We sell baby and pet monitors online, and buyers keep asking for one camera that can go and look in every room.
We need a small tracked camera robot that the owner drives from a telephone.

1. Volume: 100,000 a year.
2. Live 1080p video and two-way talk over 2.4 GHz home Wi-Fi. It also records to a microSD card that the owner can change without tools.
3. It must face any direction without needing room to manoeuvre, and look from level to at least 40 degrees up, to see a standing adult's face.
4. It must see in the dark without waking a sleeping child, light a room visibly when asked, and notice a moving person at 4 m.
5. It drives at 0.2 m/s on hard floor and copes with short carpet, 15 degree ramps and 5 mm door sills, forwards and in reverse.
6. No larger than 130 mm long, 115 mm wide and 110 mm high, and no heavier than 450 g.
7. Four hours of use on a charge. It charges overnight from an ordinary 5 V, 2 A USB-C charger.
8. Parcels get thrown and children lean on things. It must survive 100 N pressed on its top, a finger forcing the camera against the end of its travel with 0.8 N·m, and a 150 g shock from a fall without any heavy part inside breaking loose.
9. We repair returns. Battery, motors and tracks must be replaceable with one small screwdriver, without cutting glue.
10. Rooms up to 40 °C, with dust and pet hair on the floor.
11. The battery must meet UN 38.3, so that parcel carriers accept it.

# The design

## What the floor, the hand and the parcel ask

I work with a mass of 400 g, or 3.9 N. A 15 degree ramp takes 3.9 × sin 15 = 1.0 N. The hand adds 100 N, so each of four wheels sees about 26 N. At 150 g, a 48 g battery cell pushes with 71 N, and a camera unit of about 90 g with 132 N. These shocks size the seats inside more than driving does.

## Facing any way without a neck

A turntable under the head would need a second motor, a bearing and a twisting cable. The tracks can already turn the robot on the spot, so the camera only tilts.

The price is scrub. With friction of 0.8 and tracks bearing over 71.5 mm, the moment is 0.8 × 3.9 × 71.5 / 4 = 56 mN·m. Track centres 69 mm apart turn that into 0.8 N per track.

## A long cell and two motors between the tracks

I allow 2.4 W on average, so four hours need 9.6 Wh. One protected 18650 cell gives 3.7 V × 2.6 Ah = 9.6 Wh, and measures 18.4 × 67.5 mm. Laid across, between two pods 34 mm wide, it makes the robot 136 mm wide, over the limit. Laid lengthwise, it lets the pods stand 35 mm apart, and the width is 103 mm.

Two N20 gear motors end to end take 48 mm, more than that 35 mm. Lengthwise motors would need bevel gears and the cell's room. So each motor lies on its axle and reaches into a hollow sprocket. The motor barrels end 8.8 mm apart, too close for the cell to pass, so the cell lies behind them. Driving the front axle leaves the tail free for the USB socket and power switch.

## Sprocket, belt and outer bearing

The 12 × 10 mm motor and its sleeve need a sprocket bore of 18.8 mm. With a 2.6 mm rim the wheel is 24 mm across, and the 2 mm belt's pitch radius is 13 mm.

- Ramp: 0.5 N × 13 mm = 6.5 mN·m per motor.
- Turning on the spot: 0.8 N × 13 mm = 10.4 mN·m.
- Available: 25 mN·m rated, and 55 at the driver's 0.6 A limit.

Both tracks together pull 2 × 25 / 13 = 3.8 N continuously, almost the robot's weight, so grip limits it before torque does. At 180 rpm unloaded the belt runs at 0.245 m/s.

A sprocket hung on the motor shaft alone would take load on its outer lug row 12 mm beyond the gearbox. I give it a 4 mm journal in an outer axle plate, which also holds the idler's 3 mm steel pin. The sprocket slips on the D-shaft with 0.06 mm of play, so nothing is pressed through the gearbox.

A tensioner would add pieces to each pod. Instead the rubber belt is moulded 5 mm short, about 2.2 %, and stretched on. Its two rows of lugs straddle the wheels and guide it. A skid backs the lower run on sills.

## A camera ball inside a fixed head

A bare camera on a fork would pass the 100 N hand load into its pivots and the tilt motor's gears. I put it in a fixed shell 90 mm across, with its centre 54 mm up, so the robot is 99 mm high. The ball is 82.8 mm across and runs 0.8 mm clear of the shell round the slot.

A 24BYJ48 stepper rides in the ball. It homes against a stop, so it needs no position sensor. Its 25 mN·m would hold a 90 g ball even 28 mm off balance. A cap clamps its shaft to the head. The other pivot is a hollow 11.4 mm journal, whose 8 mm bore passes the harness and its plug.

Travel is 2 degrees down to 45 up. The forced finger gives 0.8 N·m / 10.1 mm = 79 N on the stop peg. At its 4.6 mm root, about 2 mm from the middle of the contact, that is about 17 MPa, under half of ABS's yield stress of about 40. A chin on the ball keeps the slot closed when the camera looks up. When it looks level, the slot's upper end, 83 degrees up, lies over the ball's skin, which reaches back to 90. Behind the seam between the ball's halves the skin runs straight, so the gap there is about 1.5 mm.

## Night vision and the memory card

Each of two spotlights holds a white and an 850 nm infrared chip, so the same reflector serves a lit room and a sleeping child. A passive infrared sensor notices people. I estimate 95 °C at the reflectors' feet in a 40 °C room, too near ABS's softening point, so they and the camera face that seats them are polycarbonate.

The card stands under a silicone flap on top of the ball, which a fingernail opens. The flap stays on a tether.

## Processes for 100,000 a year

Shells, frames and motor caps are injection-moulded ABS, which also lets Wi-Fi through; the camera face, reflectors and light pipes are polycarbonate. Draft and parting lines shape them: the head parts on its equator, and slides form the slot and side holes. Sprockets, idlers and pivot caps are acetal, because they run or clamp on other parts. The tracks are pressed in natural rubber, whose lugs strip from the mould. The processor's heat spreader is stamped from 0.61 mm aluminium.

Motors, stepper, cell, lens, speaker, sensor lens, pins and screws are bought.

## Power and wires

The motors run straight from the cell. A step-up converter gives the camera 5 V. The motor drivers sleep while USB is plugged in.

Camera, lights and stepper share the ball, so only a four-wire harness and the speaker pair cross the tilt axis. Two forks and a tie hold them to the head's wall. The harness's slack hangs in a well beside the cell.

## Building it and opening it again

The ball is closed first, with its leads plugged in while it is open. It drops into the lower head, two caps go on, then the dome and, from below, the fenders. Each pod frame takes its motor, then goes on the tray, followed by wheels, axle plate and track. Cell and power board go in, and the body closes the tray with four screws from below.

Those four screws also open it for repair. The body lifts 45 mm on the harness's slack and unplugs, taking the fenders with it. That bares tracks and power board; the cell lies under the board, behind two more screws. A motor comes out after its track, wheels and frame.

## Check against the brief

1. **Volume:** moulding, pressing and stamping suit it, but cavities and cycle times have to be worked out, above all for 200,000 tracks; not costed.
2. **Video, talk, card:** provided for; Wi-Fi range and sound to be tested. The camera board's pin order must be settled with the chosen chips' data sheets before it is made.
3. **Any direction, 40 degrees up:** met, 45 degrees and turning on the spot.
4. **Darkness:** night vision and visible light are provided for. The 850 nm chips glow faintly red; if tests show that this wakes a child, 940 nm chips must replace them. A slot that ended 10 degrees lower would shade the spotlights from about 35 degrees up, and cover about half of each at 45. With this one, shading starts at 35 + 10 = 45, the end of the travel. The motion lens is rated for 5 m; 4 m is to be tested.
5. **Driving:** torque is met on the ramp. Speed under load, carpet and sills are to be tested. The fender skirts clear the floor by only 2.5 mm, so deep pile will drag. If short carpet does too, the skirts must be raised.
6. **Size and mass:** size met at 117 × 103 × 99 mm, within 130 × 115 × 110. Mass is estimated at 400 g, to be weighed.
7. **Running time:** 9.6 Wh / 2.4 W = 4.0 h, with no margin; to be tested. Ageing and the edge sensors called for below will shorten it, so the draw must come down or a same-size cell of higher capacity go in. Charging at 0.6 A takes 2.6 / 0.6 = 4.3 h plus the final taper: met in a cool room. At 40 °C the cell is only 5 °C below the usual charging limit, so its warming must be calculated and, if need be, the charging current lowered.
8. **Abuse:** to be tested.
   - Hand: the dome's slot edge, which comes within 6 mm of the top, and the gearbox bush, which takes about 21 N of a wheel's 26 N.
   - Finger: the 2 mm thick stop ribs.
   - Fall on the nose: the cell bears on about 20 mm² of rib, or 3.5 MPa, which is low; the bending of the tray's front wall behind it matters more. Upwards it is held mainly by the power board on two screws, and the ball's shock reaches the stepper's shaft and the journal's cap.
   - Before release: calculate the stresses in all these parts, and get the motor maker's limit for the bush.
9. **Repair:** met for battery, motors and tracks, though even a track change means lifting the body. For the tilt motor, the ball lifts out with its leads. The cable tie grips only these and stays on, the forks are open once the dome is off, and the harness's 6.6 × 2.8 mm plug passes the 7.8 × 4.2 mm hole in the head's floor.
10. **Heat and hair:** to be tested. The axles have no seals, so hair can wind in; guards at the hubs must be designed. The reflectors' feet, at about 95 °C, sit in the camera face, and would bring ABS close to its softening point. So the face is polycarbonate too, which costs more and needs its screw bosses tested for cracks.
11. **UN 38.3:** to be shown by the cell supplier's certificate.

The robot has no sensor for stairs and can drive off a step. It could fall on a child below, so downward-looking distance sensors at nose and tail must stop the tracks at an edge. Their places, the braking distance and their draw on the running time have to be worked out.

The model that follows doesn't yet have the edge sensors. They hold up its release, because a falling robot can hurt someone.

design.py (build123d, millimetres) builds the pieces and their assembly, and ends with product, the parts list, where each made piece names the folder of its shop programs. Its other words: bodies: what moves as one, the first standing still; joins: how the copies of a body hold; joints: a tree, each at 0 in the pose drawn; holds_by: the pair that keeps a setting, or hand, or load; stops: copies that meet at the end of a range; couples: gears, screws, belts and cables; rolls: how it runs on the floor; cables: drawn only; order: each copy with the way it comes from, and how far; show: about six seconds of the product at work; along: threaded on before the wire is fixed; yearly: how many are made in a year; spec: the ratings, loads, sizes and flows of such a product; drives: what moves each axis; tools: tool points with their payload. Part 1 of 2:

FILE: design.py
"""Tracked home camera robot: a ball head with a tilting camera on two rubber tracks. It faces -y; +x is its left."""

from functools import cache
from math import acos, atan2, cos, degrees, hypot, pi, radians, sin, sqrt, tan

from build123d import *


WALL = 2  # shells
DRAFT, RIB_DRAFT = 1, 0.75
SEAM = 0.1  # between mouldings that meet
PILOT_D, CLEAR_D, BOSS_D, SUNK_D, TOWER_D = 1.6, 2.3, 4.4, 4.4, 7  # for 2 mm tapping screws
FLANGE = 2  # under a screw's head

# Tracks and wheels
POD_X = 34.5
TEETH, CLEATS = 12, 33
WHEEL_R, BELT_T, BELT_W, CLEAT_H = 12, 2, 24, 1.5
CLEAT_FOOT, CLEAT_SHOULDER, CLEAT_TIP = (21, 4.4), (20.6, 3.9), (12, 3)
LUG_W, LUG_H, LUG_ROOT, LUG_TIP, LUG_END, TOOTH_GAP = 3.2, 2.2, 3.2, 0.8, 11, 3  # the lugs taper like a timing belt's teeth, to roll into the sprocket's gaps
PITCH_R = WHEEL_R + BELT_T / 2
PITCH = 2 * pi * PITCH_R / TEETH
AXLE_Y = (CLEATS - TEETH) * PITCH / 4
AXLE_Z = WHEEL_R + BELT_T + CLEAT_H
STRETCH, FRONT_STRETCH = 2.5, 0.7  # by which a track's centres, as moulded, fall short of the axles', 2.2 % of its length: in all, and at the sprocket
BELT_Y = AXLE_Y - STRETCH / 2
DRUM_HALF, RIM_T, WEB_T, HUB_D, HUB_END, SPOKES, SPOKE_T, TOOTH_END = 7.5, 2.6, 2, 6.6, 8.5, 6, 1.1, 14.2
SHAFT_D, SHAFT_FLAT, SHAFT_L, PIN_L, PIN_END = 3, 2.5, 10, 28, 12  # N20 output shaft and ISO 2338 pin
STUB_D, STUB_END, END_PLAY, RUNNING = 4, 12.9, 0.25, 0.2  # the sprocket's own journal, and the wheels' play
OUTER_R, OUTER_X, OUTER_T, STAY_Y, STAY_D, STAY_END, SPIGOT = 7, 11.3, 1.8, 8, 5, 9.7, 0.8  # axle plate, on two stays of the pod frame

# Fender, about the middle of its pod
FENDER_R, POD_HALF, FENDER_EDGE = 22.8, 17, 2.5
SKIRT_R, SKIRT_X, PANEL_X, PANEL_TOP, PANEL_END, PANEL_CORNER = 13, 13.6, 15.5, 12.7, 3.5, 1
RING_R, CREST_R, DISC_R, DISC_X = 12.8, 11.7, 7.1, 16.6
WEDGE_FOOT, WEDGE_TOP, WEDGE_Z, WEDGE_X, WEDGE_ROUND = (13, 5.5), (7.7, 3.8), (-6, 3), 16.8, 3.5
FENDER_SCREW_Y, FENDER_SEAT = 12, 22.3

# Pod frame, barrel and motor, from the middle of the robot
BAY_HALF = POD_X - POD_HALF
PLATE_R, PLATE_X = 12.6, BAY_HALF + WALL
BARREL_R, BARREL_END, CAP_R, CAP_T, CAP_SCREW_Z = 10.8, 4.4, 9.5, 1.5, 7.4
MOTOR_W, MOTOR_H, MOTOR_L, GEARBOX_L, MOTOR_BACK = 12, 10, 24, 9, 8  # N20 gear motor
MOTOR_FACE = MOTOR_BACK + MOTOR_L
SLEEVE_T, SLEEVE_END = 1.1, MOTOR_FACE + 1.5
LEAD_X, LEAD_Z, LEAD_W = 12, 1, 2.4  # the motor lead's notches
FRAME_SCREW_Y, FRAME_SCREW_Z, PEG_Y, PEG_Z, PEG_D, PEG_L = (-17, 14), -4.5, (-12, 32), 6.5, 3, 1.5
SKID_HALF, SKID_Z = 20, LUG_H + 0.5 - WHEEL_R

# Tray and deck
BELLY_Z, SPLIT_Z, DECK_Z, TRAY_T = 6, 26.8, 33, 1.6
DECK_FRONT, DECK_WING = -40.6, 19.8
TRAY_FRONT, KNEE_Z, HEEL_Y, HEEL_Z, TAIL_Y = -23.7, 18.5, 49, 14, 55  # the heel lies within the tracks, and the tail rises from it at 45 degrees
ROOM_HALF, CHIN_WINDOW_Y, HARNESS_HOLE, HARNESS_HOLE_AT = 15.9, -20.7, (7.8, 4.2), (-11.6, 32)
SCREW_X, TRAY_SCREW_Y, HEAD_SCREW_Y, HEAD_PEG_Y, TOWER_Z = 13, (9, 42.5), (-17, 15), (-14, 20), 19
CELL_D, CELL_L, CELL_Y, CELL_Z, CELL_PLAY, CRADLE_Y = 18.4, 67.5, -20.6, 16.9, 0.2, (0.6, 37)  # 18650 cell with its protection board
BOARD_T, POWER_HALF, POWER_Y, POWER_SCREW_X, WELL_X, WELL_END = 1, 15.4, (-10.5, TAIL_Y - 1.3), 12.4, -9.9, 34.2  # the harness hangs in a well beside the cell
USB_X, USB_SIZE = 5, (9.4, 4.5)  # opening for the USB-C socket
SWITCH_AT, SWITCH_SIZE, KNOB_W, KNOB_L, THROW = (-8, TAIL_Y - 2.4), (9, 3.6, 3.5), 1.5, 2, 2  # slide switch C&K JS102011SAQN, whose knob stands 1.4 out of the tail

# Head, about its centre
HEAD_R, HEAD_Z, BALL_R, BALL_GAP = 45, 54, 41.4, 0.8
SLOT_HALF, SLOT_LOW, SLOT_HIGH, TONGUE_HALF, SLOT_BEVEL = 20.4, 9, 62.5, 26, 0.8  # degrees
BEAD_HALF, LIP_H = 19, 1.5
FLOOR_Z = DECK_Z - HEAD_Z
FLOOR_R = sqrt((HEAD_R - WALL) ** 2 - FLOOR_Z**2)
POST_X, POST_Y, POST_Z = 28, 20, 14
SUPPORT_X, SUPPORT_T, SUPPORT_SCREW_Y, CLAMP_GAP = 25, 3, 10, 0.2
SUPPORT_MID = SUPPORT_X + SUPPORT_T / 2
JOURNAL_D, JOURNAL_BORE, COLLAR_D = 11.4, 8, 14.4  # the bore passes the harness's plug, 7.5 across its corners
TILT_DOWN, TILT_UP, STOP_R, STOP_D = -2, 45, 11, 4.5  # further up, the dome would hide the spotlights and the motion sensor
HARNESS_D, FORK_R, FORK_ANGLES, FORK_Z, TIE_W = 2.2, 40, (127, 169), -2, 2.5  # two forks hold the harness along the head's wall, and a tie behind the first takes its pull
SPEAKER_D, SPEAKER_T, SPEAKER_Y, SPEAKER_Z, SPEAKER_JOINT = 23, 4.5, 37.5, -4, (6, 29.5)  # its lead has a plug on the head's floor
GRILLE, GRILLE_PITCH, GRILLE_D, GRILLE_Z = (7, 3), 2.8, 1.4, -7

# Camera ball, about its centre; places on its face are (x, z)
BALL_HALF, RIM_Y, SHELF_Z, CHIN_HALF, CHIN_Y, BACK_R = 21.5, -9, -16, 15.3, -22.5, 28
SKIN_Y = 0  # the carrier's skin reaches back to here on top, to close the slot when the camera looks level
BEZEL_D, GLASS_D, GLASS_Y = 13.4, 11, -39.6
SPOT_AT, SPOT_D = (10.1, 14.8), 8
SENSOR_AT, SENSOR_D, FUNNEL_D, SENSOR_RIM_Y, SENSOR_R, SENSOR_RISE = (0, 15), 8, 10.4, -39, 5, 1.4
SENSOR_T, FACETS, FACET_R, FACET_SAG, FACET_LEAN = 0.5, 6, 14, 0.2, 27  # its lenslets focus on the sensor, 7 behind them
DOT_AT, DOT_D = (11.3, 6.8), 2.8
GLASS_T, BAFFLE_D, FUNNEL_Y, PIPE_FOOT_D = 1, 14.6, -34.6, 4.6
PIPE_POCKET = (3.3, 1, 20)  # mouth, depth and taper of the room for the indicator or the light sensor, with its solder
MIC_AT, MIC_HOLE = (-12.2, 0), 1.2
MIC_D, MIC_H, BOOT_D, BOOT_Y, DUCT_D, NECK_Y = 4, 1.5, 6, -35.5, 2.8, -38.3
FLAP_HALF, FLAP_Y, FLAP_CORNER = 11.7, (-25, -11), 2.5
FLAP_T = 1.1
KEY_X, KEY_Y, KEY_D, KEY_L = 8.8, -17.8, 3.8, 6
OVALS = [((1, -21.8), 4.7, 1.8), ((-4, -17.2), 5, 1.6)]
STUD_AT, STUD_D, BARB, TETHER_L = (8.8, -22), 2, 0.4, 6
NAIL_POCKET, PLUNGER_D, KEY_HOLE, RESET_AT, RESET_TOP = 1.2, 1.6, 3.6, (9.5, 30.1), 32.3
FINGER_R, FINGER_AT, PAD_LEAN, PAD_R = 7, (-21, 40.4), 61, 37.6  # a dish under the flap, in which a fingertip works the card
CARD_AT, CARD_HALF, CARD_TAB, KEY_TAB = (-1.2, 25.4), 7.8, 34.2, (12.6, 32)  # push-push microSD socket and reset key, on tabs of the camera board
CARD_SOCKET, CARD_SIZE, CARD_SEAT = (13.85, 15.95, 1.68), (11, 15, 0.8), (0.4, 2.2, 0.5)  # Hirose DM3AT, and a microSD card latched in it
LIGHT_Y, SEAT_Y, LIGHT_SCREW, FOOT_D, FOOT_FLAT = -31, -32.6, (16.4, 5.5), 9.6, 4.1
CAMERA_Y, CAMERA_HALF, CAMERA_Z = -17, 18.7, (-13.4, 30)
CAMERA_SCREWS, CLOSING_SCREWS = [(-14.3, -10.8), (14, 26)], [(14.3, -10.8), (-14, 26)]
HOLDER_W, HOLDER_H, HOLDER_SCREW_X, LENS_Y = 17, 12, 10, -38  # M12 x 0.5 lens holder
CHIP_AT, CHIP_W, CHIP_H, PAD_T, PAD_GAP = (-2, 13.5), 10, 0.9, 2, 1.6  # the spreader squeezes the pad by a fifth
SPREADER_T, SPREADER_HALF, SPREADER_Z, SPREADER_FOOT, SPREADER_GAP = 0.61, 12.2, (4, 20), 6, 15  # the gap between its feet keeps them off the board's tracks
CAN_D, CAN_L, CAN_OFFSET, EARS, EAR_D = 24, 19, 8, 31, 5.6  # 24BYJ48 stepper
STEP_SHAFT_D, STEP_FLATS, STEP_X, STEP_LEAN, EAR_SEAT = 5, 3, 19, -11, 20.8
ANTENNA_SIZE, ANTENNA_X, ANTENNA_UP, COAX_D = (22, 9, 0.2), 3, 17, 2  # with a U.FL plug

# Plugs: ways, pitch, then the socket's length beyond its pins, thickness and depth
PLUGS = {
    "Motor": (2, 1.25, 3.2, 3.4, 4.2),
    "Cell": (3, 1.5, 5.25, 2, 6.1),
    "Harness": (4, 1.25, 3.2, 3.7, 4.7),
    "Stepper": (5, 1.25, 3.2, 3.7, 4.7),
    "Two-way": (2, 1.25, 3.2, 3.7, 4.7),
    "Speaker": (2, 1.25, 3.2, 3.7, 6),
    "Base": (4, 1.25, 3.2, 3.4, 4.2),
    "Light": (8, 1, 3, 2.9, 4.2),
}
MOTOR_SOCKET, CELL_SOCKET, BASE_SOCKET = (10.5, -7.2), (0, -6.5), (-4.7, 19.4)  # on the power board
HEAD_SOCKET, SPEAKER_SOCKET, STEPPER_SOCKET, ANTENNA_SOCKET = (-15.6, 15), (-15.9, 0), (-3, 26.5), (8.4, 23.9)  # behind the camera board
FILTER_SOCKET, LIGHT_SOCKET = (-15.9, 0), (11.8, 13)  # between the camera board and the light board

X, Y, Z = Vector(1, 0, 0), Vector(0, 1, 0), Vector(0, 0, 1)
SIDES = (1, -1)
LOW, HIGH, MID = Align.MIN, Align.MAX, Align.CENTER
ON_BASE = (MID, MID, LOW)
STEPPER_AT = Pos(STEP_X, 0, 0) * Rot(STEP_LEAN, 0, 0) * Plane.YZ.location
EAR_AT = [(STEPPER_AT * Pos(s * EARS / 2, CAN_OFFSET)).position for s in SIDES]
CARD_LID, CARD_MOUTH = CAMERA_Y - CARD_SOCKET[2] - 0.2, CARD_AT[1] + CARD_SOCKET[1] / 2 + 0.3
PAD_WAY = Vector(0, -cos(radians(PAD_LEAN)), sin(radians(PAD_LEAN)))
RIM_R = sqrt(BALL_R**2 - RIM_Y**2)
BACK_SLOPE = atan2(RIM_R, -SKIN_Y) + acos(BACK_R / hypot(RIM_R, SKIN_Y))


def lean(length, angle=RIB_DRAFT):
    """What a draft takes off over a length."""
    return length * tan(radians(angle))


def box(x, y, z):
    """A block between two values on each axis."""
    return Solid.make_box(*(abs(b - a) for a, b in (x, y, z)), Plane((min(x), min(y), min(z))))


def peg(at, way, d, length, draft=RIB_DRAFT):
    """A round peg of diameter d at its start, which narrows along its way by the draft."""
    plane = Plane(at, z_dir=way)
    return Solid.make_cone(d / 2, d / 2 - lean(length, draft), length, plane) if draft else Solid.make_cylinder(d / 2, length, plane)


def rib(plane, width, thick, height, draft=RIB_DRAFT):
    """A rib of that section on the plane, which thickens toward its root, a height along the plane's normal."""
    return Solid.extrude_taper(Face.make_rect(width, thick, plane), plane.z_dir * height, -draft)


def cut(*solids):
    add(solids, mode=Mode.SUBTRACT)


def keep(solid):
    add(solid, mode=Mode.INTERSECT)


def ball(r):
    return Solid.make_sphere(r)


def across(y):
    """The plane across the robot at y, with x to the right and z up; its normal points forward."""
    return Plane.XZ.offset(-y)


def meridian(elevation):
    """The plane through the tilt axis whose own y points that many degrees above straight ahead."""
    return Plane(x_dir=X, origin=(0, 0, 0), z_dir=(0, -sin(radians(elevation)), -cos(radians(elevation))))


def flank(half, bevel):
    """The side of a cone from the head's centre, which widens by so many degrees where it leaves the skin."""
    turn = [(r * sin(radians(angle)), r * cos(radians(angle))) for r, angle in ((HEAD_R - 0.5, half), (HEAD_R + 0.3, half + bevel))]
    return [*(turn if bevel else []), (lean(2 * HEAD_R, half + bevel), 2 * HEAD_R)]


@cache
def beam(elevation, half, bevel=0):
    """A cone from the head's centre."""
    with BuildPart() as part:
        with BuildSketch(meridian(elevation)):
            Polygon((0, 0), *flank(half, bevel), (0, 2 * HEAD_R), align=None)
        revolve(axis=Axis((0, 0, 0), meridian(elevation).y_dir))
    return part.part


@cache
def slot():
    """The camera slot: a cone swung about the tilt axis."""
    side = flank(SLOT_HALF, SLOT_BEVEL)
    with BuildPart() as part:
        with BuildSketch(meridian(SLOT_LOW)):
            Polygon((0, 0), *side, *((-x, y) for x, y in side[::-1]), align=None)
        revolve(axis=-Axis.X, revolution_arc=SLOT_HIGH - SLOT_LOW)
        add([beam(elevation, SLOT_HALF, SLOT_BEVEL) for elevation in (SLOT_LOW, SLOT_HIGH)])
    return part.part


def crowns(r):
    """Cylinders on both fenders' axes, about the head's centre."""
    return [peg((s * POD_X, -HEAD_R, AXLE_Z - HEAD_Z), Y, 2 * r, 2 * HEAD_R, 0) for s in SIDES]


def hood(section):
    """A section above the axles, carried along the pod and round both its ends."""
    with BuildPart() as part:
        extrude(section, amount=AXLE_Y, dir=Y)
        revolve(section, Axis((0, -AXLE_Y, 0), X), 90)
        mirror(about=Plane.XZ)
    return part.part


POSTS = [(s * POST_X, k * POST_Y) for s in SIDES for k in SIDES]
TRAY_SCREWS = [(s * SCREW_X, y) for s in SIDES for y in TRAY_SCREW_Y]
HEAD_SCREWS = [(s * SCREW_X, y) for s in SIDES for y in HEAD_SCREW_Y]
SUPPORT_SCREWS = [(s * SUPPORT_MID, k * SUPPORT_SCREW_Y) for s in SIDES for k in SIDES]
FORKS = [Rot(0, 0, angle) * Pos(FORK_R, 0, 0) for angle in FORK_ANGLES]
FENDER_SCREWS = [(s * POD_X, k * FENDER_SCREW_Y) for s in SIDES for k in SIDES]
POWER_SCREWS = [(s * POWER_SCREW_X, y) for s, y in zip(SIDES, CRADLE_Y)]
SPOTS, DOTS, LIGHT_SCREWS, STUDS = ([(s * a, b) for s in SIDES] for a, b in (SPOT_AT, DOT_AT, LIGHT_SCREW, STUD_AT))


# ---- Track pods


def make_track():
    """Rubber belt at its free length: cleats outside, and a row of lugs inside near each edge. The wheels stretch it."""
    with BuildPart() as cleat:
        for (wide, long), high in ((CLEAT_FOOT, BELT_T / 2 - 0.4), (CLEAT_SHOULDER, BELT_T / 2 + 0.5), (CLEAT_TIP, BELT_T / 2 + CLEAT_H)):
            with BuildSketch(Plane.XY.offset(high)):
                Rectangle(wide, long)
        loft(ruled=True)
        with BuildSketch(*(Plane.YZ.offset(x) for x in (-LUG_END, LUG_END - LUG_W))):
            root, tip = -BELT_T / 2 + 0.2, -BELT_T / 2 - LUG_H
            Polygon((-LUG_TIP / 2, tip), (LUG_TIP / 2, tip), (LUG_ROOT / 2, root), (-LUG_ROOT / 2, root), align=None)
        extrude(amount=LUG_W)
    with BuildPart() as part:
        with BuildSketch(Plane.YZ):
            SlotCenterToCenter(2 * BELT_Y, 2 * (WHEEL_R + BELT_T))
        extrude(amount=BELT_W / 2, both=True)
        chamfer([e for side in part.faces().filter_by(Axis.X) for e in side.edges()], 0.9)
        with BuildSketch(Plane.YZ):
            SlotCenterToCenter(2 * BELT_Y, 2 * WHEEL_R)
        extrude(amount=BELT_W, both=True, mode=Mode.SUBTRACT)
        with Locations(*(along_belt(k / CLEATS) for k in range(CLEATS))):
            add(cleat.part)
    return part.part


def along_belt(share):
    """The place on the belt's pitch line, that share of a lap from the top of the sprocket, with z pointing outward."""
    half = pi * PITCH_R + 2 * BELT_Y
    laps, run = divmod(2 * half * share, half)
    bend = min(run, pi * PITCH_R)
    return Rot(180 * laps, 0, 0) * Pos(0, run - bend - BELT_Y, 0) * Rot(degrees(bend / PITCH_R), 0, 0) * Pos(0, 0, PITCH_R)


def drum(hub_start, web):
    """A wheel's body: a crowned rim, a web that starts at web, and a hub."""
    edge, rim, hub, back = WHEEL_R - lean(DRUM_HALF), WHEEL_R - RIM_T, HUB_D / 2, web + WEB_T
    outer = [(rim, DRUM_HALF), (rim - lean(DRUM_HALF - back), back)] if back < DRUM_HALF else []
    inner = [(hub, web), (rim - lean(web + DRUM_HALF), web)]
    with BuildPart() as part:
        with BuildSketch(Plane.XZ) as half:
            Polygon((0, hub_start), (hub - lean(web - hub_start), hub_start), *inner, (rim, -DRUM_HALF), (edge, -DRUM_HALF), (WHEEL_R, 0), (edge, DRUM_HALF),
                    *outer, (hub, back), (hub - lean(HUB_END - back), HUB_END), (0, HUB_END), align=None)
            fillet([half.vertices().sort_by_distance(root)[0] for root in (*inner, *outer[1:], (hub, back))], WEB_T / 4)
        revolve(axis=Axis.Z)
    return part.part


def spokes(start, way, height):
    spoke = rib(Plane((WHEEL_R / 2 + 0.5, 0, start), X, way), WHEEL_R - RIM_T - 1, SPOKE_T, height)
    return [spoke.rotate(Axis.Z, (k + 0.5) * 360 / SPOKES) for k in range(SPOKES)]


def make_sprocket():
    """A cup that runs over the motor; the teeth on its ends pull the belt's two rows of lugs. Its journal runs in the axle plate."""
    hub_start, web, bore_r, tip = SLEEVE_END + 0.4 - POD_X, DRUM_HALF - WEB_T, WHEEL_R - RIM_T, MOTOR_FACE + SHAFT_L - POD_X
    with BuildPart() as part:
        add([drum(hub_start, web), *spokes(hub_start + 0.6, Z, web - hub_start)])
        for s, end in ((1, LUG_END), (-1, TOOTH_END)):
            start, way, long = s * DRUM_HALF * Z, s * Z, end - DRUM_HALF
            with BuildPart() as teeth:
                add(peg(start, way, 2 * WHEEL_R - 0.4, long, DRAFT))
                with PolarLocations(0, TEETH):
                    cut(rib(Plane(start + X * (WHEEL_R - RIM_T / 2), X, way), 2 * RIM_T, TOOTH_GAP, long, DRAFT))
                cut(peg(start, way, 2 * bore_r, long, -DRAFT))
            add(teeth.part)
        Cylinder(STUB_D / 2, STUB_END, align=ON_BASE)
        chamfer(part.edges().group_by(Axis.Z)[-1], 0.4)
        with BuildSketch(Plane.XY.offset(hub_start)):  # D-bore, 0.06 loose on the N20 shaft: the flat drives, and the shaft's tip and the axle plate hold it endwise
            Circle(SHAFT_D / 2 + 0.03)
            with Locations((0, SHAFT_FLAT - SHAFT_D / 2 + 0.03)):
                Rectangle(SHAFT_D, SHAFT_D, align=(MID, LOW), mode=Mode.SUBTRACT)
        extrude(amount=tip - hub_start, mode=Mode.SUBTRACT)
        cut(peg((0, 0, hub_start), Z, SHAFT_D + 0.9, 0.9, 45), peg((0, 0, STUB_END), -Z, STUB_D - 2.4, STUB_END - tip - 1.5))
    return part.part


def make_idler():
    with BuildPart() as part:
        add(drum(-DRUM_HALF, -WEB_T / 2))
        for s in SIDES:
            add(spokes(s * (DRUM_HALF - 2), -s * Z, DRUM_HALF - 2))
        for end, way in ((-DRUM_HALF, Z), (HUB_END, -Z)):
            cut(peg((0, 0, 0), -way, SHAFT_D + RUNNING, abs(end), -RIB_DRAFT), peg((0, 0, end), way, SHAFT_D + 1.1, 0.6, 45))
    return part.part


def plate_seats():
    """The sunken seats of the axle plate's screws"""
    return [peg((s * STAY_Y, 0, STAY_END + CAP_T), Z, SUNK_D - 0.2, 3, -DRAFT) for s in SIDES]


def make_axle_plate():
    """Outer bearing of sprocket and idler, with the sprocket's at -x; turned over, it serves the other side"""
    outside, thrust = OUTER_X + OUTER_T, HUB_END + END_PLAY
    front, rear = Vector(-AXLE_Y, 0, thrust), Vector(AXLE_Y, 0, thrust)
    with BuildPart() as part:
        with BuildSketch(Plane.XY.offset(OUTER_X)):
            SlotCenterToCenter(2 * AXLE_Y, 2 * OUTER_R)
        extrude(amount=OUTER_T)
        chamfer(part.edges().group_by(Axis.Z)[-1], 0.5)
        add([peg(boss, Z, TOWER_D, OUTER_X - thrust, -DRAFT) for boss in (front, rear)])
        cut(peg(front, Z, STUB_D + RUNNING, outside - thrust, 0), peg(front, Z, STUB_D + 1, 0.5, 45))
        cut(peg(rear, Z, SHAFT_D + SEAM, PIN_END + SEAM - thrust, 0), peg(rear, Z, SHAFT_D + 0.9, 0.5, 45))
        add([rib(Plane((0, s * STAY_D * 0.6, STAY_END - SPIGOT), X, Z), 2 * (AXLE_Y - WHEEL_R - 1), 1.1, OUTER_X - STAY_END + SPIGOT) for s in SIDES])
        for s in SIDES:  # each stay's end is a pilot
            seat = Vector(s * STAY_Y, 0, STAY_END)
            add(peg(seat - Z * SPIGOT, Z, STAY_D + 2.6, OUTER_X - STAY_END + SPIGOT, -DRAFT))
            cut(peg(seat, -Z, STAY_D + SEAM, SPIGOT, -10), peg(seat, Z, CLEAR_D, CAP_T, 0))
        cut(*plate_seats())
    return part.part


def make_fender():
    """The same at both ends, so that one mould serves both sides."""
    axles = [(s * AXLE_Y, 0) for s in SIDES]
    with BuildSketch(across(-AXLE_Y)) as outside:
        Circle(FENDER_R)
        Rectangle(2 * POD_HALF, FENDER_R + 1, align=(MID, LOW), mode=Mode.INTERSECT)
        shoulders = outside.vertices().filter_by_position(Axis.Y, 1, FENDER_R).sort_by(Axis.X)
        fillet(shoulders[-1], FENDER_EDGE)
        fillet(outside.vertices().filter_by_position(Axis.Y, 1, FENDER_R).sort_by(Axis.X)[0], 1)
    with BuildSketch(across(-AXLE_Y)) as inside:
        Circle(FENDER_R - WALL)
        Rectangle(FENDER_R, PLATE_R + SEAM, align=(HIGH, LOW))
        Rectangle(2 * FENDER_R + 2, FENDER_R, align=(MID, LOW), mode=Mode.INTERSECT)
    with BuildPart() as room:
        add(hood(inside.sketch))
        add(box((0, POD_HALF), (-2 * AXLE_Y, 2 * AXLE_Y), (-SKIRT_R - 1, 0)))
        split(bisect_by=Plane((SKIRT_X, 0, 0), z_dir=(-1, 0, -lean(1))))
    with BuildPart() as part:
        add(hood(outside.sketch))
        with BuildSketch(Plane.YZ.offset(PANEL_X)):  # skirt
            SlotCenterToCenter(2 * AXLE_Y, 2 * SKIRT_R)
        extrude(amount=-3)
        with BuildSketch(Plane.YZ.offset(PANEL_X)) as panel:  # sunken panel, which runs out over the rings into round corners
            half = [(AXLE_Y - CREST_R, -1), (AXLE_Y - PANEL_END - 1, PANEL_TOP - 4), (AXLE_Y - PANEL_END, PANEL_TOP)]
            Polygon(*half, *((-y, z) for y, z in half[::-1]), align=None)
            fillet(panel.vertices().group_by(Axis.Y)[-1], PANEL_CORNER)
        extrude(amount=POD_HALF - PANEL_X + SEAM, taper=-20, mode=Mode.SUBTRACT)
        for y, _ in axles:  # a ring, dished toward its disc
            with BuildSketch(Plane.XY):
                with BuildLine():
                    Polyline((POD_HALF, y + CREST_R), (POD_HALF, y), (PANEL_X, y), (PANEL_X, y + RING_R), (POD_HALF - 0.8, y + RING_R - SEAM))
                    RadiusArc((POD_HALF, y + CREST_R), (POD_HALF - 0.8, y + RING_R - SEAM), -1.05)
                make_face()
            revolve(axis=Axis((0, y, 0), X))
            with BuildSketch(Plane.XY):
                with BuildLine():
                    Polyline((POD_HALF, y + CREST_R - 0.7), (POD_HALF + 1, y + CREST_R - 0.7), (POD_HALF + 1, y), (DISC_X, y), (DISC_X, y + DISC_R - 0.2), (DISC_X - 0.7, y + DISC_R), (DISC_X - 0.7, y + DISC_R + 0.4))
                    RadiusArc((DISC_X - 0.7, y + DISC_R + 0.4), (POD_HALF, y + CREST_R - 0.7), -6)
                make_face()
            revolve(axis=Axis((0, y, 0), X), mode=Mode.SUBTRACT)
        for x, (foot, top), drop in ((PANEL_X, WEDGE_FOOT, 0), (WEDGE_X, WEDGE_TOP, 0.3)):  # wedge, with round shoulders
            with BuildSketch(Plane.YZ.offset(x)) as wedge:
                low, high = WEDGE_Z[0] + drop / 3, WEDGE_Z[1] - drop
                Polygon((-foot, low), (foot, low), (top, high), (-top, high), align=None)
                fillet(wedge.vertices().group_by(Axis.Y)[-1], WEDGE_ROUND)
        loft(ruled=True)
        cut(room.part)
        split(bisect_by=Plane((-POD_HALF, 0, 0), z_dir=(1, 0, -lean(1))))
        for s in SIDES:  # screw seats under the head
            at = Vector(0, s * FENDER_SCREW_Y, FENDER_SEAT)
            add(peg(at - Z, -Z, 6, FLANGE - 1))
            cut(peg(at, Z, BOSS_D + 2 * SEAM, 1, -10), peg(at, -Z, CLEAR_D, FLANGE, 0))
            cut(peg((POST_X - POD_X, s * POST_Y, FENDER_R), -Z, SUNK_D, 5, 0))  # lets a driver through to the dome's screw
    return part.part


def stay_cores(s):
    """The cores of the stays, from the inner side of the frame on that side"""
    return [peg((s * BAY_HALF, k * STAY_Y, 0), s * X, STAY_D - 2, POD_X + STAY_END - BAY_HALF - 9) for k in SIDES]


def make_left_frame():
    """Side plate with the motor's barrel and sleeve, the idler's boss, a skid and two stays for the axle plate; drawn along the axles."""
    front, rear, sleeve, stay_end = Vector(0, -AXLE_Y, 0), Vector(0, AXLE_Y, 0), SLEEVE_END - PLATE_X, POD_X + STAY_END
    boss_end, pin_start = POD_X - DRUM_HALF - END_PLAY, POD_X + PIN_END - PIN_L
    with BuildPart() as part:
        with BuildSketch(Plane.YZ.offset(BAY_HALF)):
            SlotCenterToCenter(2 * AXLE_Y, 2 * PLATE_R)
        extrude(amount=WALL)
        add(peg(front + X * BAY_HALF, -X, 2 * BARREL_R, BAY_HALF - BARREL_END))
        fillet([e for e in part.edges().filter_by(GeomType.CIRCLE).filter_by_position(Axis.X, BAY_HALF - SEAM, BAY_HALF + SEAM) if e.radius < PLATE_R - 1], 1)
        cut(peg(front + X * BARREL_END, X, 2 * (CAP_R + SEAM), MOTOR_BACK - BARREL_END), peg(front + X * MOTOR_BACK, X, 2 * (CAP_R - 0.4), BAY_HALF - MOTOR_BACK))
        for s in SIDES:  # bosses for the cap
            at = front + (MOTOR_BACK, 0, s * CAP_SCREW_Z)
            add([peg(at, X, BOSS_D, BAY_HALF - MOTOR_BACK, -RIB_DRAFT), rib(Plane(at + Z * s * 1.2, Y, X), BOSS_D - 0.6, 2, BAY_HALF - MOTOR_BACK)])
            cut(peg(at, X, PILOT_D, 9))
        with BuildSketch(Plane(front + X * SLEEVE_END, Y, -X)):  # motor sleeve
            RectangleRounded(MOTOR_W + 2 * SLEEVE_T, MOTOR_H + 2 * SLEEVE_T, SLEEVE_T)
        extrude(amount=sleeve, taper=-RIB_DRAFT)
        cut(rib(Plane(front + X * MOTOR_FACE, Y, -X), MOTOR_W + 2 * SEAM, MOTOR_H + 2 * SEAM, MOTOR_FACE - BAY_HALF), peg(front + X * MOTOR_FACE, X, 4 + 2 * SEAM, 2, 0))
        cut(rib(Plane(front + (LEAD_X + LEAD_W / 2, CAP_R + 0.5, LEAD_Z), Y, -X), 3, LEAD_W, LEAD_X - BARREL_END + LEAD_W, 2))
        add(peg(rear + X * PLATE_X, X, TOWER_D, boss_end - PLATE_X))  # idler boss; the pin slips in, and the axle plate shuts it in
        cut(peg(rear + X * pin_start, X, SHAFT_D + SEAM, boss_end - pin_start, 0), peg(rear + X * boss_end, -X, SHAFT_D + 0.7, 0.5, 45))
        with BuildSketch(Plane.YZ.offset(PLATE_X)):  # skid over the lower run
            half = [(SKID_HALF - 3, SKID_Z), (SKID_HALF + 1, SKID_Z + 1.2), (SKID_HALF + 0.5, SKID_Z + 2.9), (SKID_HALF - 3.3, SKID_Z + 1.8)]
            Polygon(*half, *((-y, z) for y, z in half[::-1]), align=None)
        extrude(amount=POD_X + LUG_END - PLATE_X, taper=RIB_DRAFT)
        for s in SIDES:  # stays, each with a web down to the skid
            add([peg((stay_end, s * STAY_Y, 0), -X, STAY_D, stay_end - PLATE_X, -RIB_DRAFT), rib(Plane((stay_end - 2 * SPIGOT, s * STAY_Y, (SKID_Z - 0.6) / 2), Y, -X), 1, -SKID_Z - 2.6, stay_end - 2 * SPIGOT - PLATE_X)])
            cut(peg((stay_end, s * STAY_Y, 0), -X, PILOT_D, 7.6))
        add([peg((BAY_HALF, y, PEG_Z), -X, PEG_D, PEG_L, 5) for y in PEG_Y])
        cut(*stay_cores(1), *(peg((BAY_HALF, y, FRAME_SCREW_Z), X, CLEAR_D, WALL, 0) for y in FRAME_SCREW_Y))
    return part.part


def make_right_frame():
    return mirror(make_left_frame(), Plane.YZ)


def cap_seats():
    """The sunken seats of the cap's screws, which break through its rim."""
    seats = [Vector(0, s * CAP_SCREW_Z, MOTOR_BACK - BARREL_END - CAP_T) for s in SIDES]
    return [peg(at, -Z, SUNK_D - 0.2, 3, -DRAFT) + box((-1.6, 1.6), (at.Y, at.Y * 1.5), (-0.5, at.Z)) for at in seats]


def make_motor_cap():
    """Closes the barrel; its two screw seats hold the motor in the sleeve."""
    deep = MOTOR_BACK - BARREL_END
    with BuildPart() as part:
        Cylinder(CAP_R, CAP_T, align=ON_BASE)
        add([peg((0, s * CAP_SCREW_Z, 0), Z, TOWER_D, deep, DRAFT) for s in SIDES])
        keep(peg((0, 0, 0), Z, 2 * CAP_R - 0.02, deep, DRAFT))
        cut(*cap_seats(), *(peg((0, s * CAP_SCREW_Z, 0), Z, CLEAR_D, deep, 0) for s in SIDES))
    return part.part


# ---- Chassis


def side_holes(s):
    """Pilot holes and peg holes for the pod frame on that side of the tray"""
    return [*(peg((s * BAY_HALF, y, AXLE_Z + FRAME_SCREW_Z), -s * X, PILOT_D, 6.8) for y in FRAME_SCREW_Y), *(peg((s * BAY_HALF, y, AXLE_Z + PEG_Z), -s * X, PEG_D + SEAM, WALL, 0) for y in PEG_Y)]


def lead_notches():
    """Ways for the motor leads through the tray's front wall"""
    return [rib(Plane((s * LEAD_X, TRAY_FRONT + 1, AXLE_Z + LEAD_Z - LEAD_W / 2), X, Z), LEAD_W, 5, 10, DRAFT) for s in SIDES]


def under_tail(inset):
    """What lies behind the heel and under the tail's ramp, or reaches that far into the tray"""
    heel, knee = HEEL_Y - inset, HEEL_Z + lean(inset, 22.5)
    with BuildPart() as part:
        with BuildSketch(Plane.YZ) as side:
            Polygon((heel - lean(knee), 0), (heel + SPLIT_Z, 0), (heel + SPLIT_Z, knee + SPLIT_Z), (heel, knee), align=None)
            fillet(side.vertices().sort_by_distance((heel, knee, 0))[0], 1 + inset)
        extrude(amount=2 * BAY_HALF, both=True)
    return part.part


def make_tray():
    """Holds the cell and the power board between the pods"""
    floor, high, axis = BELLY_Z + TRAY_T, SPLIT_Z - BELLY_Z, Vector(0, 0, HEAD_Z)
    sweep_r, cradle_r = BALL_R + BALL_GAP, CELL_D / 2 + CELL_PLAY
    with BuildPart() as apron:  # follows the camera's chin between the barrels
        add(peg(axis - X * (BARREL_END - 0.3), X, 2 * (sweep_r + TRAY_T), 2 * (BARREL_END - 0.3), 0))
        keep(box((-BAY_HALF, BAY_HALF), (DECK_FRONT, TRAY_FRONT + 1), (BELLY_Z, SPLIT_Z)))
    with BuildPart() as room:
        with BuildSketch(Plane.XY.offset(SPLIT_Z)):
            with Locations((0, (TRAY_FRONT + TAIL_Y) / 2)):
                Rectangle(2 * ROOM_HALF, TAIL_Y - TRAY_FRONT - 2 * TRAY_T - 0.4)
        extrude(amount=floor - SPLIT_Z, taper=RIB_DRAFT)
        cut(under_tail(TRAY_T))
        fillet(room.edges().group_by(Axis.Z)[0], 1)
    with BuildPart() as part:
        with BuildSketch(Plane.YZ):
            Polygon((TRAY_FRONT + lean(KNEE_Z - BELLY_Z, DRAFT), BELLY_Z), (TAIL_Y - lean(high), BELLY_Z), (TAIL_Y, SPLIT_Z), (TRAY_FRONT + lean(SPLIT_Z - KNEE_Z, DRAFT), SPLIT_Z), (TRAY_FRONT, KNEE_Z), align=None)
        extrude(amount=BAY_HALF, both=True)
        cut(under_tail(0))
        fillet(part.edges().filter_by(Axis.X).group_by(Axis.Z)[0], 3)
        add(apron.part)
        cut(room.part, peg(axis - X * (ROOM_HALF - 0.15), X, 2 * sweep_r, 2 * (ROOM_HALF - 0.15), 0))
        with BuildPart():  # cradles for the cell
            add([rib(Plane((0, y, SPLIT_Z), X, -Z), 2 * ROOM_HALF + 1, 1, SPLIT_Z - floor) for y in CRADLE_Y])
            with BuildSketch(across(CELL_Y)):
                with Locations((0, CELL_Z + CELL_PLAY)):
                    Circle(cradle_r)
                    Polygon((-cradle_r, 0), (cradle_r, 0), (cradle_r + 0.5, CELL_D), (-cradle_r - 0.5, CELL_D), align=None)
            extrude(amount=-CELL_L, mode=Mode.SUBTRACT)
        add([rib(Plane((s * 3, CELL_Y - CELL_PLAY - 1, CELL_Z), X, -Z), 1.2, 2, CELL_Z - floor) for s in SIDES])  # the cell butts on these ribs of the front wall, and on the heel
        for x, y in TRAY_SCREWS:
            add(peg((x, y, TOWER_Z + 1), -Z, TOWER_D, TOWER_Z + 1 - floor, -RIB_DRAFT))
            cut(peg((x, y, TOWER_Z), Z, BOSS_D + 0.2, 1, -15), peg((x, y, TOWER_Z - FLANGE), -Z, SUNK_D, high, -RIB_DRAFT), peg((x, y, TOWER_Z), -Z, CLEAR_D, FLANGE, 0))
        for x, y in POWER_SCREWS:
            add(peg((x, y, SPLIT_Z), -Z, BOSS_D, SPLIT_Z - floor, -RIB_DRAFT))
            cut(peg((x, y, SPLIT_Z), -Z, PILOT_D, 9))
        for s in SIDES:
            for y in FRAME_SCREW_Y:
                top = AXLE_Z + FRAME_SCREW_Z + BOSS_D / 2
                add(rib(Plane((s * SCREW_X, y, top), X, -Z), 6.6, BOSS_D - 0.4, top - floor))
        cut(*side_holes(1), *side_holes(-1), *lead_notches())
    return part.part


def make_deck():
    """Lid of the tray and seat of the head; its wings lap over the fenders."""
    side, ceiling, fender = BAY_HALF - SEAM, DECK_Z - TRAY_T, FENDER_R + 2 * SEAM
    with BuildPart() as room:
        with BuildSketch(Plane.XY.offset(SPLIT_Z)):
            with Locations((0, DECK_FRONT + 1.8)):
                Rectangle(2 * ROOM_HALF + 0.2, TAIL_Y - DECK_FRONT - 2.9, align=(MID, LOW))
        extrude(amount=ceiling - SPLIT_Z, taper=RIB_DRAFT)
        fillet(room.edges().group_by(Axis.Z)[-1], 0.6)
    with BuildPart() as wings:
        with BuildSketch(Plane.XY.offset(DECK_Z)):
            Polygon((side - 1, DECK_FRONT), (DECK_WING, DECK_FRONT), (DECK_WING - 1, -AXLE_Y), (DECK_WING - 1, 1), (side - 1, 1), align=None)
        extrude(amount=-4.2, taper=DRAFT)
        split(bisect_by=Plane.XZ)
        cut(peg((POD_X, -AXLE_Y, AXLE_Z), Y, 2 * fender, AXLE_Y + 1, 0), Pos(POD_X, -AXLE_Y, AXLE_Z) * ball(fender))
        mirror(about=Plane.XZ)
        mirror(about=Plane.YZ)
    with BuildPart() as part:
        with BuildSketch(Plane.XY.offset(DECK_Z)):
            with Locations((0, DECK_FRONT)):
                Rectangle(2 * side, TAIL_Y - DECK_FRONT, align=(MID, LOW))
        extrude(amount=SPLIT_Z - DECK_Z, taper=DRAFT)
        add(wings.part)
        cut(room.part)
        extrude(floor_window(ceiling - 1, FLOOR_R - 0.3), amount=TRAY_T + 1, mode=Mode.SUBTRACT)
        for (x, y), end in [(at, TOWER_Z) for at in TRAY_SCREWS] + [(at, DECK_Z - 4.6) for at in HEAD_SCREWS]:
            add([peg((x, y, end), Z, BOSS_D, ceiling - end, -RIB_DRAFT), rib(Plane((x * 1.2, y, DECK_Z - 4.4), X, Z), 2.4, 1.2, 3)])
        cut(*(peg((x, y, TOWER_Z), Z, PILOT_D, ceiling - TOWER_Z) for x, y in TRAY_SCREWS), *(peg((x, y, DECK_Z - 5), Z, PILOT_D, 5) for x, y in HEAD_SCREWS))
        cut(*(peg((0, y, ceiling), Z, PEG_D + SEAM, TRAY_T, 0) for y in HEAD_PEG_Y))
        for x, (wide, high) in ((USB_X, USB_SIZE), (SWITCH_AT[0], (SWITCH_SIZE[0] + 0.4, ceiling - SPLIT_Z))):
            cut(rib(Plane((x, TAIL_Y, SPLIT_Z + high), X, -Z), wide, 4, high, DRAFT))
    return part.part


def floor_window(z, front_r):
    """The openings in deck and head floor for the chin and for the harness with its plug"""
    with BuildSketch(Plane.XY.offset(z)) as window:
        with Locations((0, CHIN_WINDOW_Y)):
            Rectangle(2 * ROOM_HALF, HEAD_R, align=(MID, HIGH))
        Circle(front_r, mode=Mode.INTERSECT)
        with Locations(HARNESS_HOLE_AT):
            RectangleRounded(*HARNESS_HOLE, 1)
    return window.sketch


# ---- Head


def dome_room(more=0):
    """The hollow of the dome; round the slot its wall comes in close to the camera ball."""
    close_r = BALL_R + BALL_GAP + more
    with BuildPart() as bead:
        add(rib(Plane((0, -HEAD_R, 0), X, Z), 2 * (BEAD_HALF + more), 2 * (HEAD_R + SKIN_Y + more), HEAD_R, 2))
        cut(ball(close_r))
    with BuildPart() as part:
        Sphere(HEAD_R - WALL + more, arc_size1=0, align=None)
        cut(bead.part)
        add(peg((0, 0, 0), -Z, 2 * close_r, HEAD_R, -RIB_DRAFT))
    return part.part


def make_dome():
    with BuildPart() as part:
        add([box((-HEAD_R, HEAD_R), (-HEAD_R, HEAD_R), (0, HEAD_R)), beam(SLOT_LOW, TONGUE_HALF)])
        keep(ball(HEAD_R))
        cut(dome_room(), slot())
        with BuildPart():
            add(rib(Plane((0, SPEAKER_Y + 0.9, SEAM), X, Z), HEAD_R, 1.4, HEAD_R / 2))  # upper half of the speaker's baffle
            cut(peg((0, SPEAKER_Y - 1, SPEAKER_Z), Y, SPEAKER_D - 4, 4, 0), *(rib(Plane((s * HEAD_R / 2, SPEAKER_Y, LIP_H + 0.2), X, -Z), 11, 6, LIP_H + 0.2, DRAFT) for s in SIDES))  # its ends step over the lip
            add([peg((x, y, POST_Z), Z, BOSS_D, HEAD_R / 2, -RIB_DRAFT) for x, y in POSTS])
            add([rib(Plane(fork * Pos(1.5, 0, SEAM)), 8, 1.2, HEAD_R / 2) for fork in FORKS])  # these shut the harness's forks
            keep(ball(HEAD_R - WALL / 2 + SEAM))
            cut(*(peg((x, y, POST_Z), Z, PILOT_D, 9) for x, y in POSTS))
        extrude(lip(SEAM), amount=LIP_H + 0.2, mode=Mode.SUBTRACT)
    return part.part


def lip(play=0):
    """The half lap between dome and head shell, which stops short of the tongue"""
    with BuildSketch() as ring:
        Circle(HEAD_R - WALL / 2 - SEAM + play)
        Circle(HEAD_R - WALL - 2 * play, mode=Mode.SUBTRACT)
        Rectangle(2 * (BEAD_HALF + 1.5 - 3 * play), HEAD_R, align=(MID, HIGH), mode=Mode.SUBTRACT)
    return ring.sketch


def grille():
    """Sound holes in the back of the head"""
    spots = GridLocations(GRILLE_PITCH, GRILLE_PITCH, *GRILLE).local_locations
    return [peg((at.position.X, SPEAKER_Y + 2.2, GRILLE_Z + at.position.Y), Y, GRILLE_D, 6, 0) for at in spots]


def make_head_shell():
    """Lower head: its floor saddles both fenders, and carries the tilt supports and the dome's posts."""
    seat, deep, stop_y = AXLE_Z + FENDER_SEAT - HEAD_Z, -FLOOR_Z, STOP_R * sin(radians(TILT_UP - TILT_DOWN) / 2) + STOP_D / 2
    with BuildPart() as room:
        add(ball(HEAD_R - WALL))
        keep(box((-HEAD_R, HEAD_R), (-HEAD_R, HEAD_R), (FLOOR_Z + FLANGE, 1)))
        cut(*crowns(FENDER_R + SEAM + WALL - 0.2))
    with BuildPart() as inside:
        for s in SIDES:
            add(rib(Plane((s * SUPPORT_MID, 0, 0), X, -Z), SUPPORT_T, 2 * SUPPORT_SCREW_Y, deep))
            add(rib(Plane((-SUPPORT_X + 1, s * (stop_y + WALL / 2), -COLLAR_D / 2 - 0.7), X, -Z), 3.4, WALL, deep))  # tilt stop
            add(rib(Plane((s * (SPEAKER_D / 2 + 0.8), SPEAKER_Y - 0.9, 0), X, -Z), 1.2, 3, deep))
        add([peg((x, y, 0), -Z, BOSS_D, deep, -RIB_DRAFT) for x, y in SUPPORT_SCREWS])
        add([peg((x, y, POST_Z), -Z, TOWER_D, POST_Z + deep, -RIB_DRAFT) for x, y in POSTS])
        add([peg((x, y, seat + 7.5), -Z, BOSS_D, deep, -RIB_DRAFT) for x, y in FENDER_SCREWS])
        for fork in FORKS:
            add(rib(Plane(fork * Pos(1.5, 0, 0) * Rot(180, 0, 0)), 8, 1.2, deep))
            cut(rib(Plane(fork * Pos(0, 0, FORK_Z - HARNESS_D)), HARNESS_D, 3, HARNESS_D - FORK_Z, DRAFT))
        add([rib(Plane((SPEAKER_JOINT[0] - 3, SPEAKER_JOINT[1] + s * 3.1, FLOOR_Z + FLANGE + 2.5), X, -Z), 4, 1.5, 3) for s in SIDES])  # seat for the speaker's socket
        add(rib(Plane((0, SPEAKER_Y + 0.8, 0), X, -Z), HEAD_R, 1.2, deep))  # speaker baffle
        add(rib(Plane((0, SPEAKER_Y - 1.2, SPEAKER_Z - SPEAKER_D / 2), X, -Z), 1.4, 3.6, deep))
        with BuildSketch(across(SPEAKER_Y - 1)):
            with Locations((0, SPEAKER_Z)):
                Circle(SPEAKER_D / 2 - 2)
                Polygon((2 - SPEAKER_D / 2, 0), (SPEAKER_D / 2 - 2, 0), (SPEAKER_D / 2 - 1.8, 5), (1.8 - SPEAKER_D / 2, 5), align=None)
        extrude(amount=-4, mode=Mode.SUBTRACT)
        keep(ball(HEAD_R - WALL + 0.5))
    with BuildPart() as part:
        Sphere(HEAD_R, arc_size2=0, align=None)
        cut(room.part)
        add(inside.part)
        cut(box((-HEAD_R, HEAD_R), (-HEAD_R, HEAD_R), (-HEAD_R, FLOOR_Z)), *crowns(FENDER_R + SEAM), beam(SLOT_LOW, TONGUE_HALF + 0.2))
        extrude(lip(), amount=LIP_H)
        extrude(floor_window(FLOOR_Z, FLOOR_R), amount=FLANGE + 0.5, mode=Mode.SUBTRACT)
        add([peg((0, y, FLOOR_Z), -Z, PEG_D, PEG_L, 5) for y in HEAD_PEG_Y])  # pilots in the deck
        for x, y in FENDER_SCREWS:
            add(peg((x, y, seat), Z, BOSS_D, 1, -RIB_DRAFT))
            cut(peg((x, y, seat), Z, PILOT_D, 8))
        for x, y in POSTS:
            cut(peg((x, y, POST_Z - FLANGE), -Z, SUNK_D, POST_Z + deep, -RIB_DRAFT), peg((x, y, POST_Z), -Z, CLEAR_D, FLANGE, 0))
        cut(*(peg((x, y, FLOOR_Z), Z, CLEAR_D, FLANGE, 0) for x, y in HEAD_SCREWS), *(peg((x, y, 0), -Z, PILOT_D, 9) for x, y in SUPPORT_SCREWS))
        cut(Pos(-SUPPORT_MID, 0, 0) * journal_seat(), Pos(SUPPORT_MID, 0, 0) * shaft_seat())
        cut(*grille())
    return part.part


def cap_bar(bridge_r):
    """A bar for two screws, with a bridge in its middle"""
    with BuildPart() as part:
        add(peg(-X * SUPPORT_T, X, 2 * bridge_r, 2 * SUPPORT_T, 0))
        keep(rib(Plane((0, 0, bridge_r + 1), X, -Z), SUPPORT_T - 0.1, 4 * bridge_r, bridge_r + 1))
        with BuildSketch():
            Rectangle(SUPPORT_T - 0.2, 2 * SUPPORT_SCREW_Y)
            with Locations(*((0, s * SUPPORT_SCREW_Y) for s in SIDES)):
                Circle(BOSS_D / 2)
                Circle(CLEAR_D / 2, mode=Mode.SUBTRACT)
        extrude(amount=FLANGE)
    return part.part


def journal_seat():
    """Bearing of the ball's hollow journal, half in the head shell and half in the cap"""
    return peg(-X * SUPPORT_T, X, JOURNAL_D + 0.25, 2 * SUPPORT_T, 0)


def shaft_seat():
    """Room for the flats of the stepper's shaft, which the cap clamps on the head shell"""
    return box((-SUPPORT_T, SUPPORT_T), (-(STEP_SHAFT_D + SEAM) / 2, (STEP_SHAFT_D + SEAM) / 2), (-STEP_FLATS / 2, STEP_FLATS / 2))


def make_journal_cap():
    with BuildPart() as part:
        add(cap_bar(JOURNAL_D / 2 + 1.9))
        cut(journal_seat())
    return part.part


def make_shaft_cap():
    """It lands on the shaft's upper flat before its ends reach their bosses, so its screws spring it down on the shaft."""
    with BuildPart() as part:
        with Locations((0, 0, CLAMP_GAP)):
            add(cap_bar(STEP_SHAFT_D / 2 + 2))
        cut(shaft_seat())
    return part.part

# ---- Camera ball


def rim_section(inset):
    """The outline in which face and carrier meet, or one inside it."""
    with BuildSketch(across(RIM_Y)) as section:
        Circle(sqrt((BALL_R - inset) ** 2 - RIM_Y**2))
        with Locations((0, SHELF_Z + inset)):
            Rectangle(2 * (BALL_HALF - inset), 2 * BALL_R, align=(MID, LOW), mode=Mode.INTERSECT)
    return section.sketch


def rim_lip(play=0):
    """The half lap between carrier and face, along both sides and the bottom"""
    with BuildSketch(across(RIM_Y)) as band:
        for inset, high, mode in ((WALL / 2 + SEAM - play, 42 + 3 * play, Mode.ADD), (WALL + 2 * play, 2 * BALL_R, Mode.SUBTRACT)):
            with Locations((0, SHELF_Z + inset)):
                Rectangle(2 * (BALL_HALF - inset), high, align=(MID, LOW), mode=mode)
    return band.sketch


def face_box(inset, shelf_lean):
    """The room between the face's side walls and above its shelf."""
    with BuildPart() as part:
        for run in (0, BALL_R):
            with BuildSketch(across(RIM_Y - run)):
                with Locations((0, SHELF_Z + inset + shelf_lean * lean(run))):
                    Rectangle(2 * (BALL_HALF - inset - lean(run)), 2 * BALL_R, align=(MID, LOW))
        loft(ruled=True)
    return part.part


def flap_patch(half, span, corner, inner_r, outer_r, play=0):
    """A patch of the ball's skin under a rounded rectangle."""
    with BuildPart() as part:
        with BuildSketch():
            with Locations((0, sum(span) / 2)):
                RectangleRounded(2 * (half - play), span[1] - span[0] - 2 * play, corner - play)
        extrude(amount=outer_r + 1)
        keep(ball(outer_r))
        cut(ball(inner_r))
    return part.part


def under_pad(at):
    """Where an upright line through that place leaves the flat pad inside the ball."""
    return Vector(*at, (PAD_R - at[1] * PAD_WAY.Y) / PAD_WAY.Z)


def nail_pocket(more, inner_r, outer_r):
    """The flap's front oval, grown by so much, between two radii."""
    at, long, wide = OVALS[0]
    with BuildPart() as part:
        with BuildSketch():
            with Locations(at):
                Ellipse(long + more, wide + more)
        extrude(amount=HEAD_R)
        keep(ball(outer_r))
        cut(ball(inner_r))
    return part.part


def flap_seat():
    """The flap's recess, and under it the finger's dish, the card's mouth, and holes for the flap's plunger and studs."""
    card_x, floor = CARD_AT[0] + CARD_SEAT[0], BALL_R - FLAP_T
    with BuildPart() as part:
        add(Pos(card_x, *FINGER_AT) * ball(FINGER_R))
        keep(ball(floor + 0.5))
        add(flap_patch(FLAP_HALF, FLAP_Y, FLAP_CORNER, floor, 2 * BALL_R))
        add(nail_pocket(1, BALL_R - NAIL_POCKET - 0.8, floor + 0.3))
        add(rib(Plane((card_x, CARD_LID + 1.2, CARD_MOUTH), X, Z), CARD_SIZE[0] + 0.6, 2.4, 4, 15))
        add([peg(under_pad(at) - Z * d / 2, Z, d, 6, 0) for at, d in (((RESET_AT[0], KEY_Y), KEY_HOLE), *((stud, STUD_D) for stud in STUDS))])
    return part.part


def card_rooms():
    """Notches in the pad, which close round the card's socket and its tab so that no card drops past them"""
    return [rib(Plane((CARD_AT[0], y, z - 2), X, Y), wide + 0.4, 4, 6) for y, z, wide in ((CARD_LID, CARD_MOUTH, CARD_SOCKET[0]), (CAMERA_Y - 0.2, CARD_TAB + 0.2, 2 * CARD_HALF))]


def outward(at):
    """A place on the face, with its y pointing away from the lens."""
    return Pos(*at) * Rot(0, 0, -degrees(atan2(*at)))


def make_camera_face():
    """Front of the ball. Its chin keeps the slot shut when the camera looks up."""
    on = lambda at, y: (at[0], y, at[1])
    with BuildPart() as inside:
        with BuildSketch(across(SEAT_Y)):  # sleeves for reflectors, sensor dome and light pipes
            with Locations(*SPOTS):
                Circle(SPOT_D / 2 + 1.3)
            with Locations(SENSOR_AT):
                Circle(FUNNEL_D / 2 + 1)
                Rectangle(5, SENSOR_AT[1] - BAFFLE_D / 2 - 0.5, align=(MID, HIGH))
            with Locations(*DOTS):
                Circle(DOT_D / 2 + 1.2)
                Rectangle(3.6, 4.5, align=(MID, LOW))
        extrude(amount=10, taper=-RIB_DRAFT)
        add([rib(Plane(across(SEAT_Y + 1).location * outward(at) * Pos(0, FOOT_FLAT + 1)), 4, 2, 3, 0) for at in (*SPOTS, SENSOR_AT)])
        add([peg((0, LIGHT_Y, 0), -Y, BAFFLE_D + 2.4, 10, -RIB_DRAFT), peg(on(MIC_AT, BOOT_Y), -Y, BOOT_D - 0.4, 5, -RIB_DRAFT)])
        for x, z in LIGHT_SCREWS:
            add([peg((x, LIGHT_Y, z), -Y, BOSS_D, 8, -RIB_DRAFT), rib(across(SEAT_Y).shift_origin((x, SEAT_Y, z)), 7.4, 2.4, 7)])
        for x, z in CAMERA_SCREWS + CLOSING_SCREWS:
            add(peg((x, CAMERA_Y, z), -Y, BOSS_D, 24, -RIB_DRAFT))
            if z < 0:
                add(rib(across(CAMERA_Y - 1).shift_origin((x, CAMERA_Y - 1, z - 2.4)), 2.4, 2.6, 23))
        add(rib(Plane(EAR_AT[1] + (0.76, EAR_D / 2, 0), X, -Y), 1.4, EAR_D - 0.6, 25))  # seat for the stepper's front ear
        add(peg(PAD_WAY * PAD_R, PAD_WAY, 2 * BALL_HALF, 5, 0) & box((-BALL_R, BALL_R), (-BALL_R, CAMERA_Y + 3), (0, BALL_R)))  # pad under the flap
        keep(ball(BALL_R - 0.5))
    with BuildPart() as hollow:
        add([face_box(WALL, 1), box((-BALL_R, BALL_R), (-BALL_R, 0), (-BALL_R, SHELF_Z + 1)) - face_box(0, -1)])
        keep(ball(BALL_R - WALL))
    with BuildPart() as part:
        add([face_box(0, -1), rib(across(CHIN_Y).shift_origin((0, CHIN_Y, SHELF_Z - 12)), 2 * CHIN_HALF, 28, BALL_R, -DRAFT)])
        keep(ball(BALL_R))
        cut(hollow.part)
        add(inside.part)
        cut(peg((0, GLASS_Y, 0), -Y, BEZEL_D + 2 * SEAM, 3, 0), peg((0, GLASS_Y, 0), Y, GLASS_D - 2, 2, 0), peg((0, GLASS_Y + 1, 0), Y, BAFFLE_D, 9, -RIB_DRAFT))
        cut(*(peg(on(at, SEAT_Y), -Y, SPOT_D, 9, -RIB_DRAFT) for at in SPOTS))
        with BuildSketch(across(SEAT_Y)):  # keyed seats for their feet
            with Locations(*(outward(at) for at in (*SPOTS, SENSOR_AT))):
                Circle(FOOT_D / 2 + SEAM)
            with Locations(*(outward(at) * Pos(0, FOOT_FLAT + SEAM) for at in (*SPOTS, SENSOR_AT))):
                Rectangle(6, 1, align=(MID, LOW), mode=Mode.SUBTRACT)
        extrude(amount=-2, mode=Mode.SUBTRACT)
        cut(peg(on(SENSOR_AT, SEAT_Y), -Y, SENSOR_D + 2 * SEAM, 3, 0), peg(on(SENSOR_AT, FUNNEL_Y), -Y, FUNNEL_D - 0.5, 7, -4))
        cut(*(peg(on(at, SEAT_Y), -Y, DOT_D, 9, -RIB_DRAFT) for at in DOTS), peg(on(MIC_AT, NECK_Y), -Y, MIC_HOLE, 3, -RIB_DRAFT))
        cut(Solid.make_cone(DUCT_D / 2, MIC_HOLE / 2, BOOT_Y - NECK_Y, Plane(on(MIC_AT, BOOT_Y), z_dir=-Y)))  # funnel to the microphone
        cut(*(peg(on(at, LIGHT_Y), -Y, PILOT_D, 4.6) for at in LIGHT_SCREWS), *(peg(on(at, CAMERA_Y), -Y, PILOT_D, 7 if at[1] > 0 else 9) for at in CAMERA_SCREWS + CLOSING_SCREWS))
        cut(*card_rooms())
        cut(flap_seat())
        extrude(rim_lip(SEAM), amount=LIP_H + 0.2, mode=Mode.SUBTRACT)
        cut(*ear_hole(EAR_AT[1]))
    return part.part


def ear_hole(ear):
    """Hole and spot face for a screw of the stepper"""
    return [peg(ear - X / 2, X, 2.8, 4, 0), peg((EAR_SEAT, ear.Y, ear.Z), X, EAR_D, 2, -DRAFT)]


def carrier_body(inset):
    """The carrier, or its hollow: cut away below and behind, so that it swings clear of the head's floor."""
    low, back, swing = -SHELF_Z - inset, BACK_R - inset, radians(270 - TILT_UP)
    at = lambda r, angle: Vector(-r * cos(angle), r * sin(angle))
    corner, bottom = swing - acos(low / back), radians(270 - 2 * DRAFT)
    with BuildPart() as side:
        with BuildSketch(Plane.YZ):
            with BuildLine():
                top, under = at(back, BACK_SLOPE) + at(45, BACK_SLOPE - pi / 2), at(low, bottom) + at(20, bottom + pi / 2)
                Polyline(at(back, BACK_SLOPE), top, under, at(low, bottom))
                RadiusArc(at(low, bottom), at(low, swing), -low)
                Line(at(low, swing), at(back, corner))
                RadiusArc(at(back, corner), at(back, BACK_SLOPE), -back)
            make_face()
        extrude(amount=BALL_R, both=True)
    with BuildPart() as part:
        extrude(rim_section(inset), amount=RIM_Y - BACK_R - 1, taper=DRAFT)
        keep(side.part)
    return part.part


def carrier_bores(s):
    """On the left, holes for the stepper's boss and rear screw; on the right, the harness's way through the journal"""
    if s > 0:
        return [peg((STEP_X - 1, 0, 0), X, 9.1, 8, -RIB_DRAFT), *ear_hole(EAR_AT[0])]
    return [peg((WALL - BALL_HALF + 0.5, 0, 0), -X, JOURNAL_BORE, 12, -RIB_DRAFT) + peg(-X * (SUPPORT_X + SUPPORT_T + 0.5), -X, JOURNAL_BORE, 0.6, -45)]
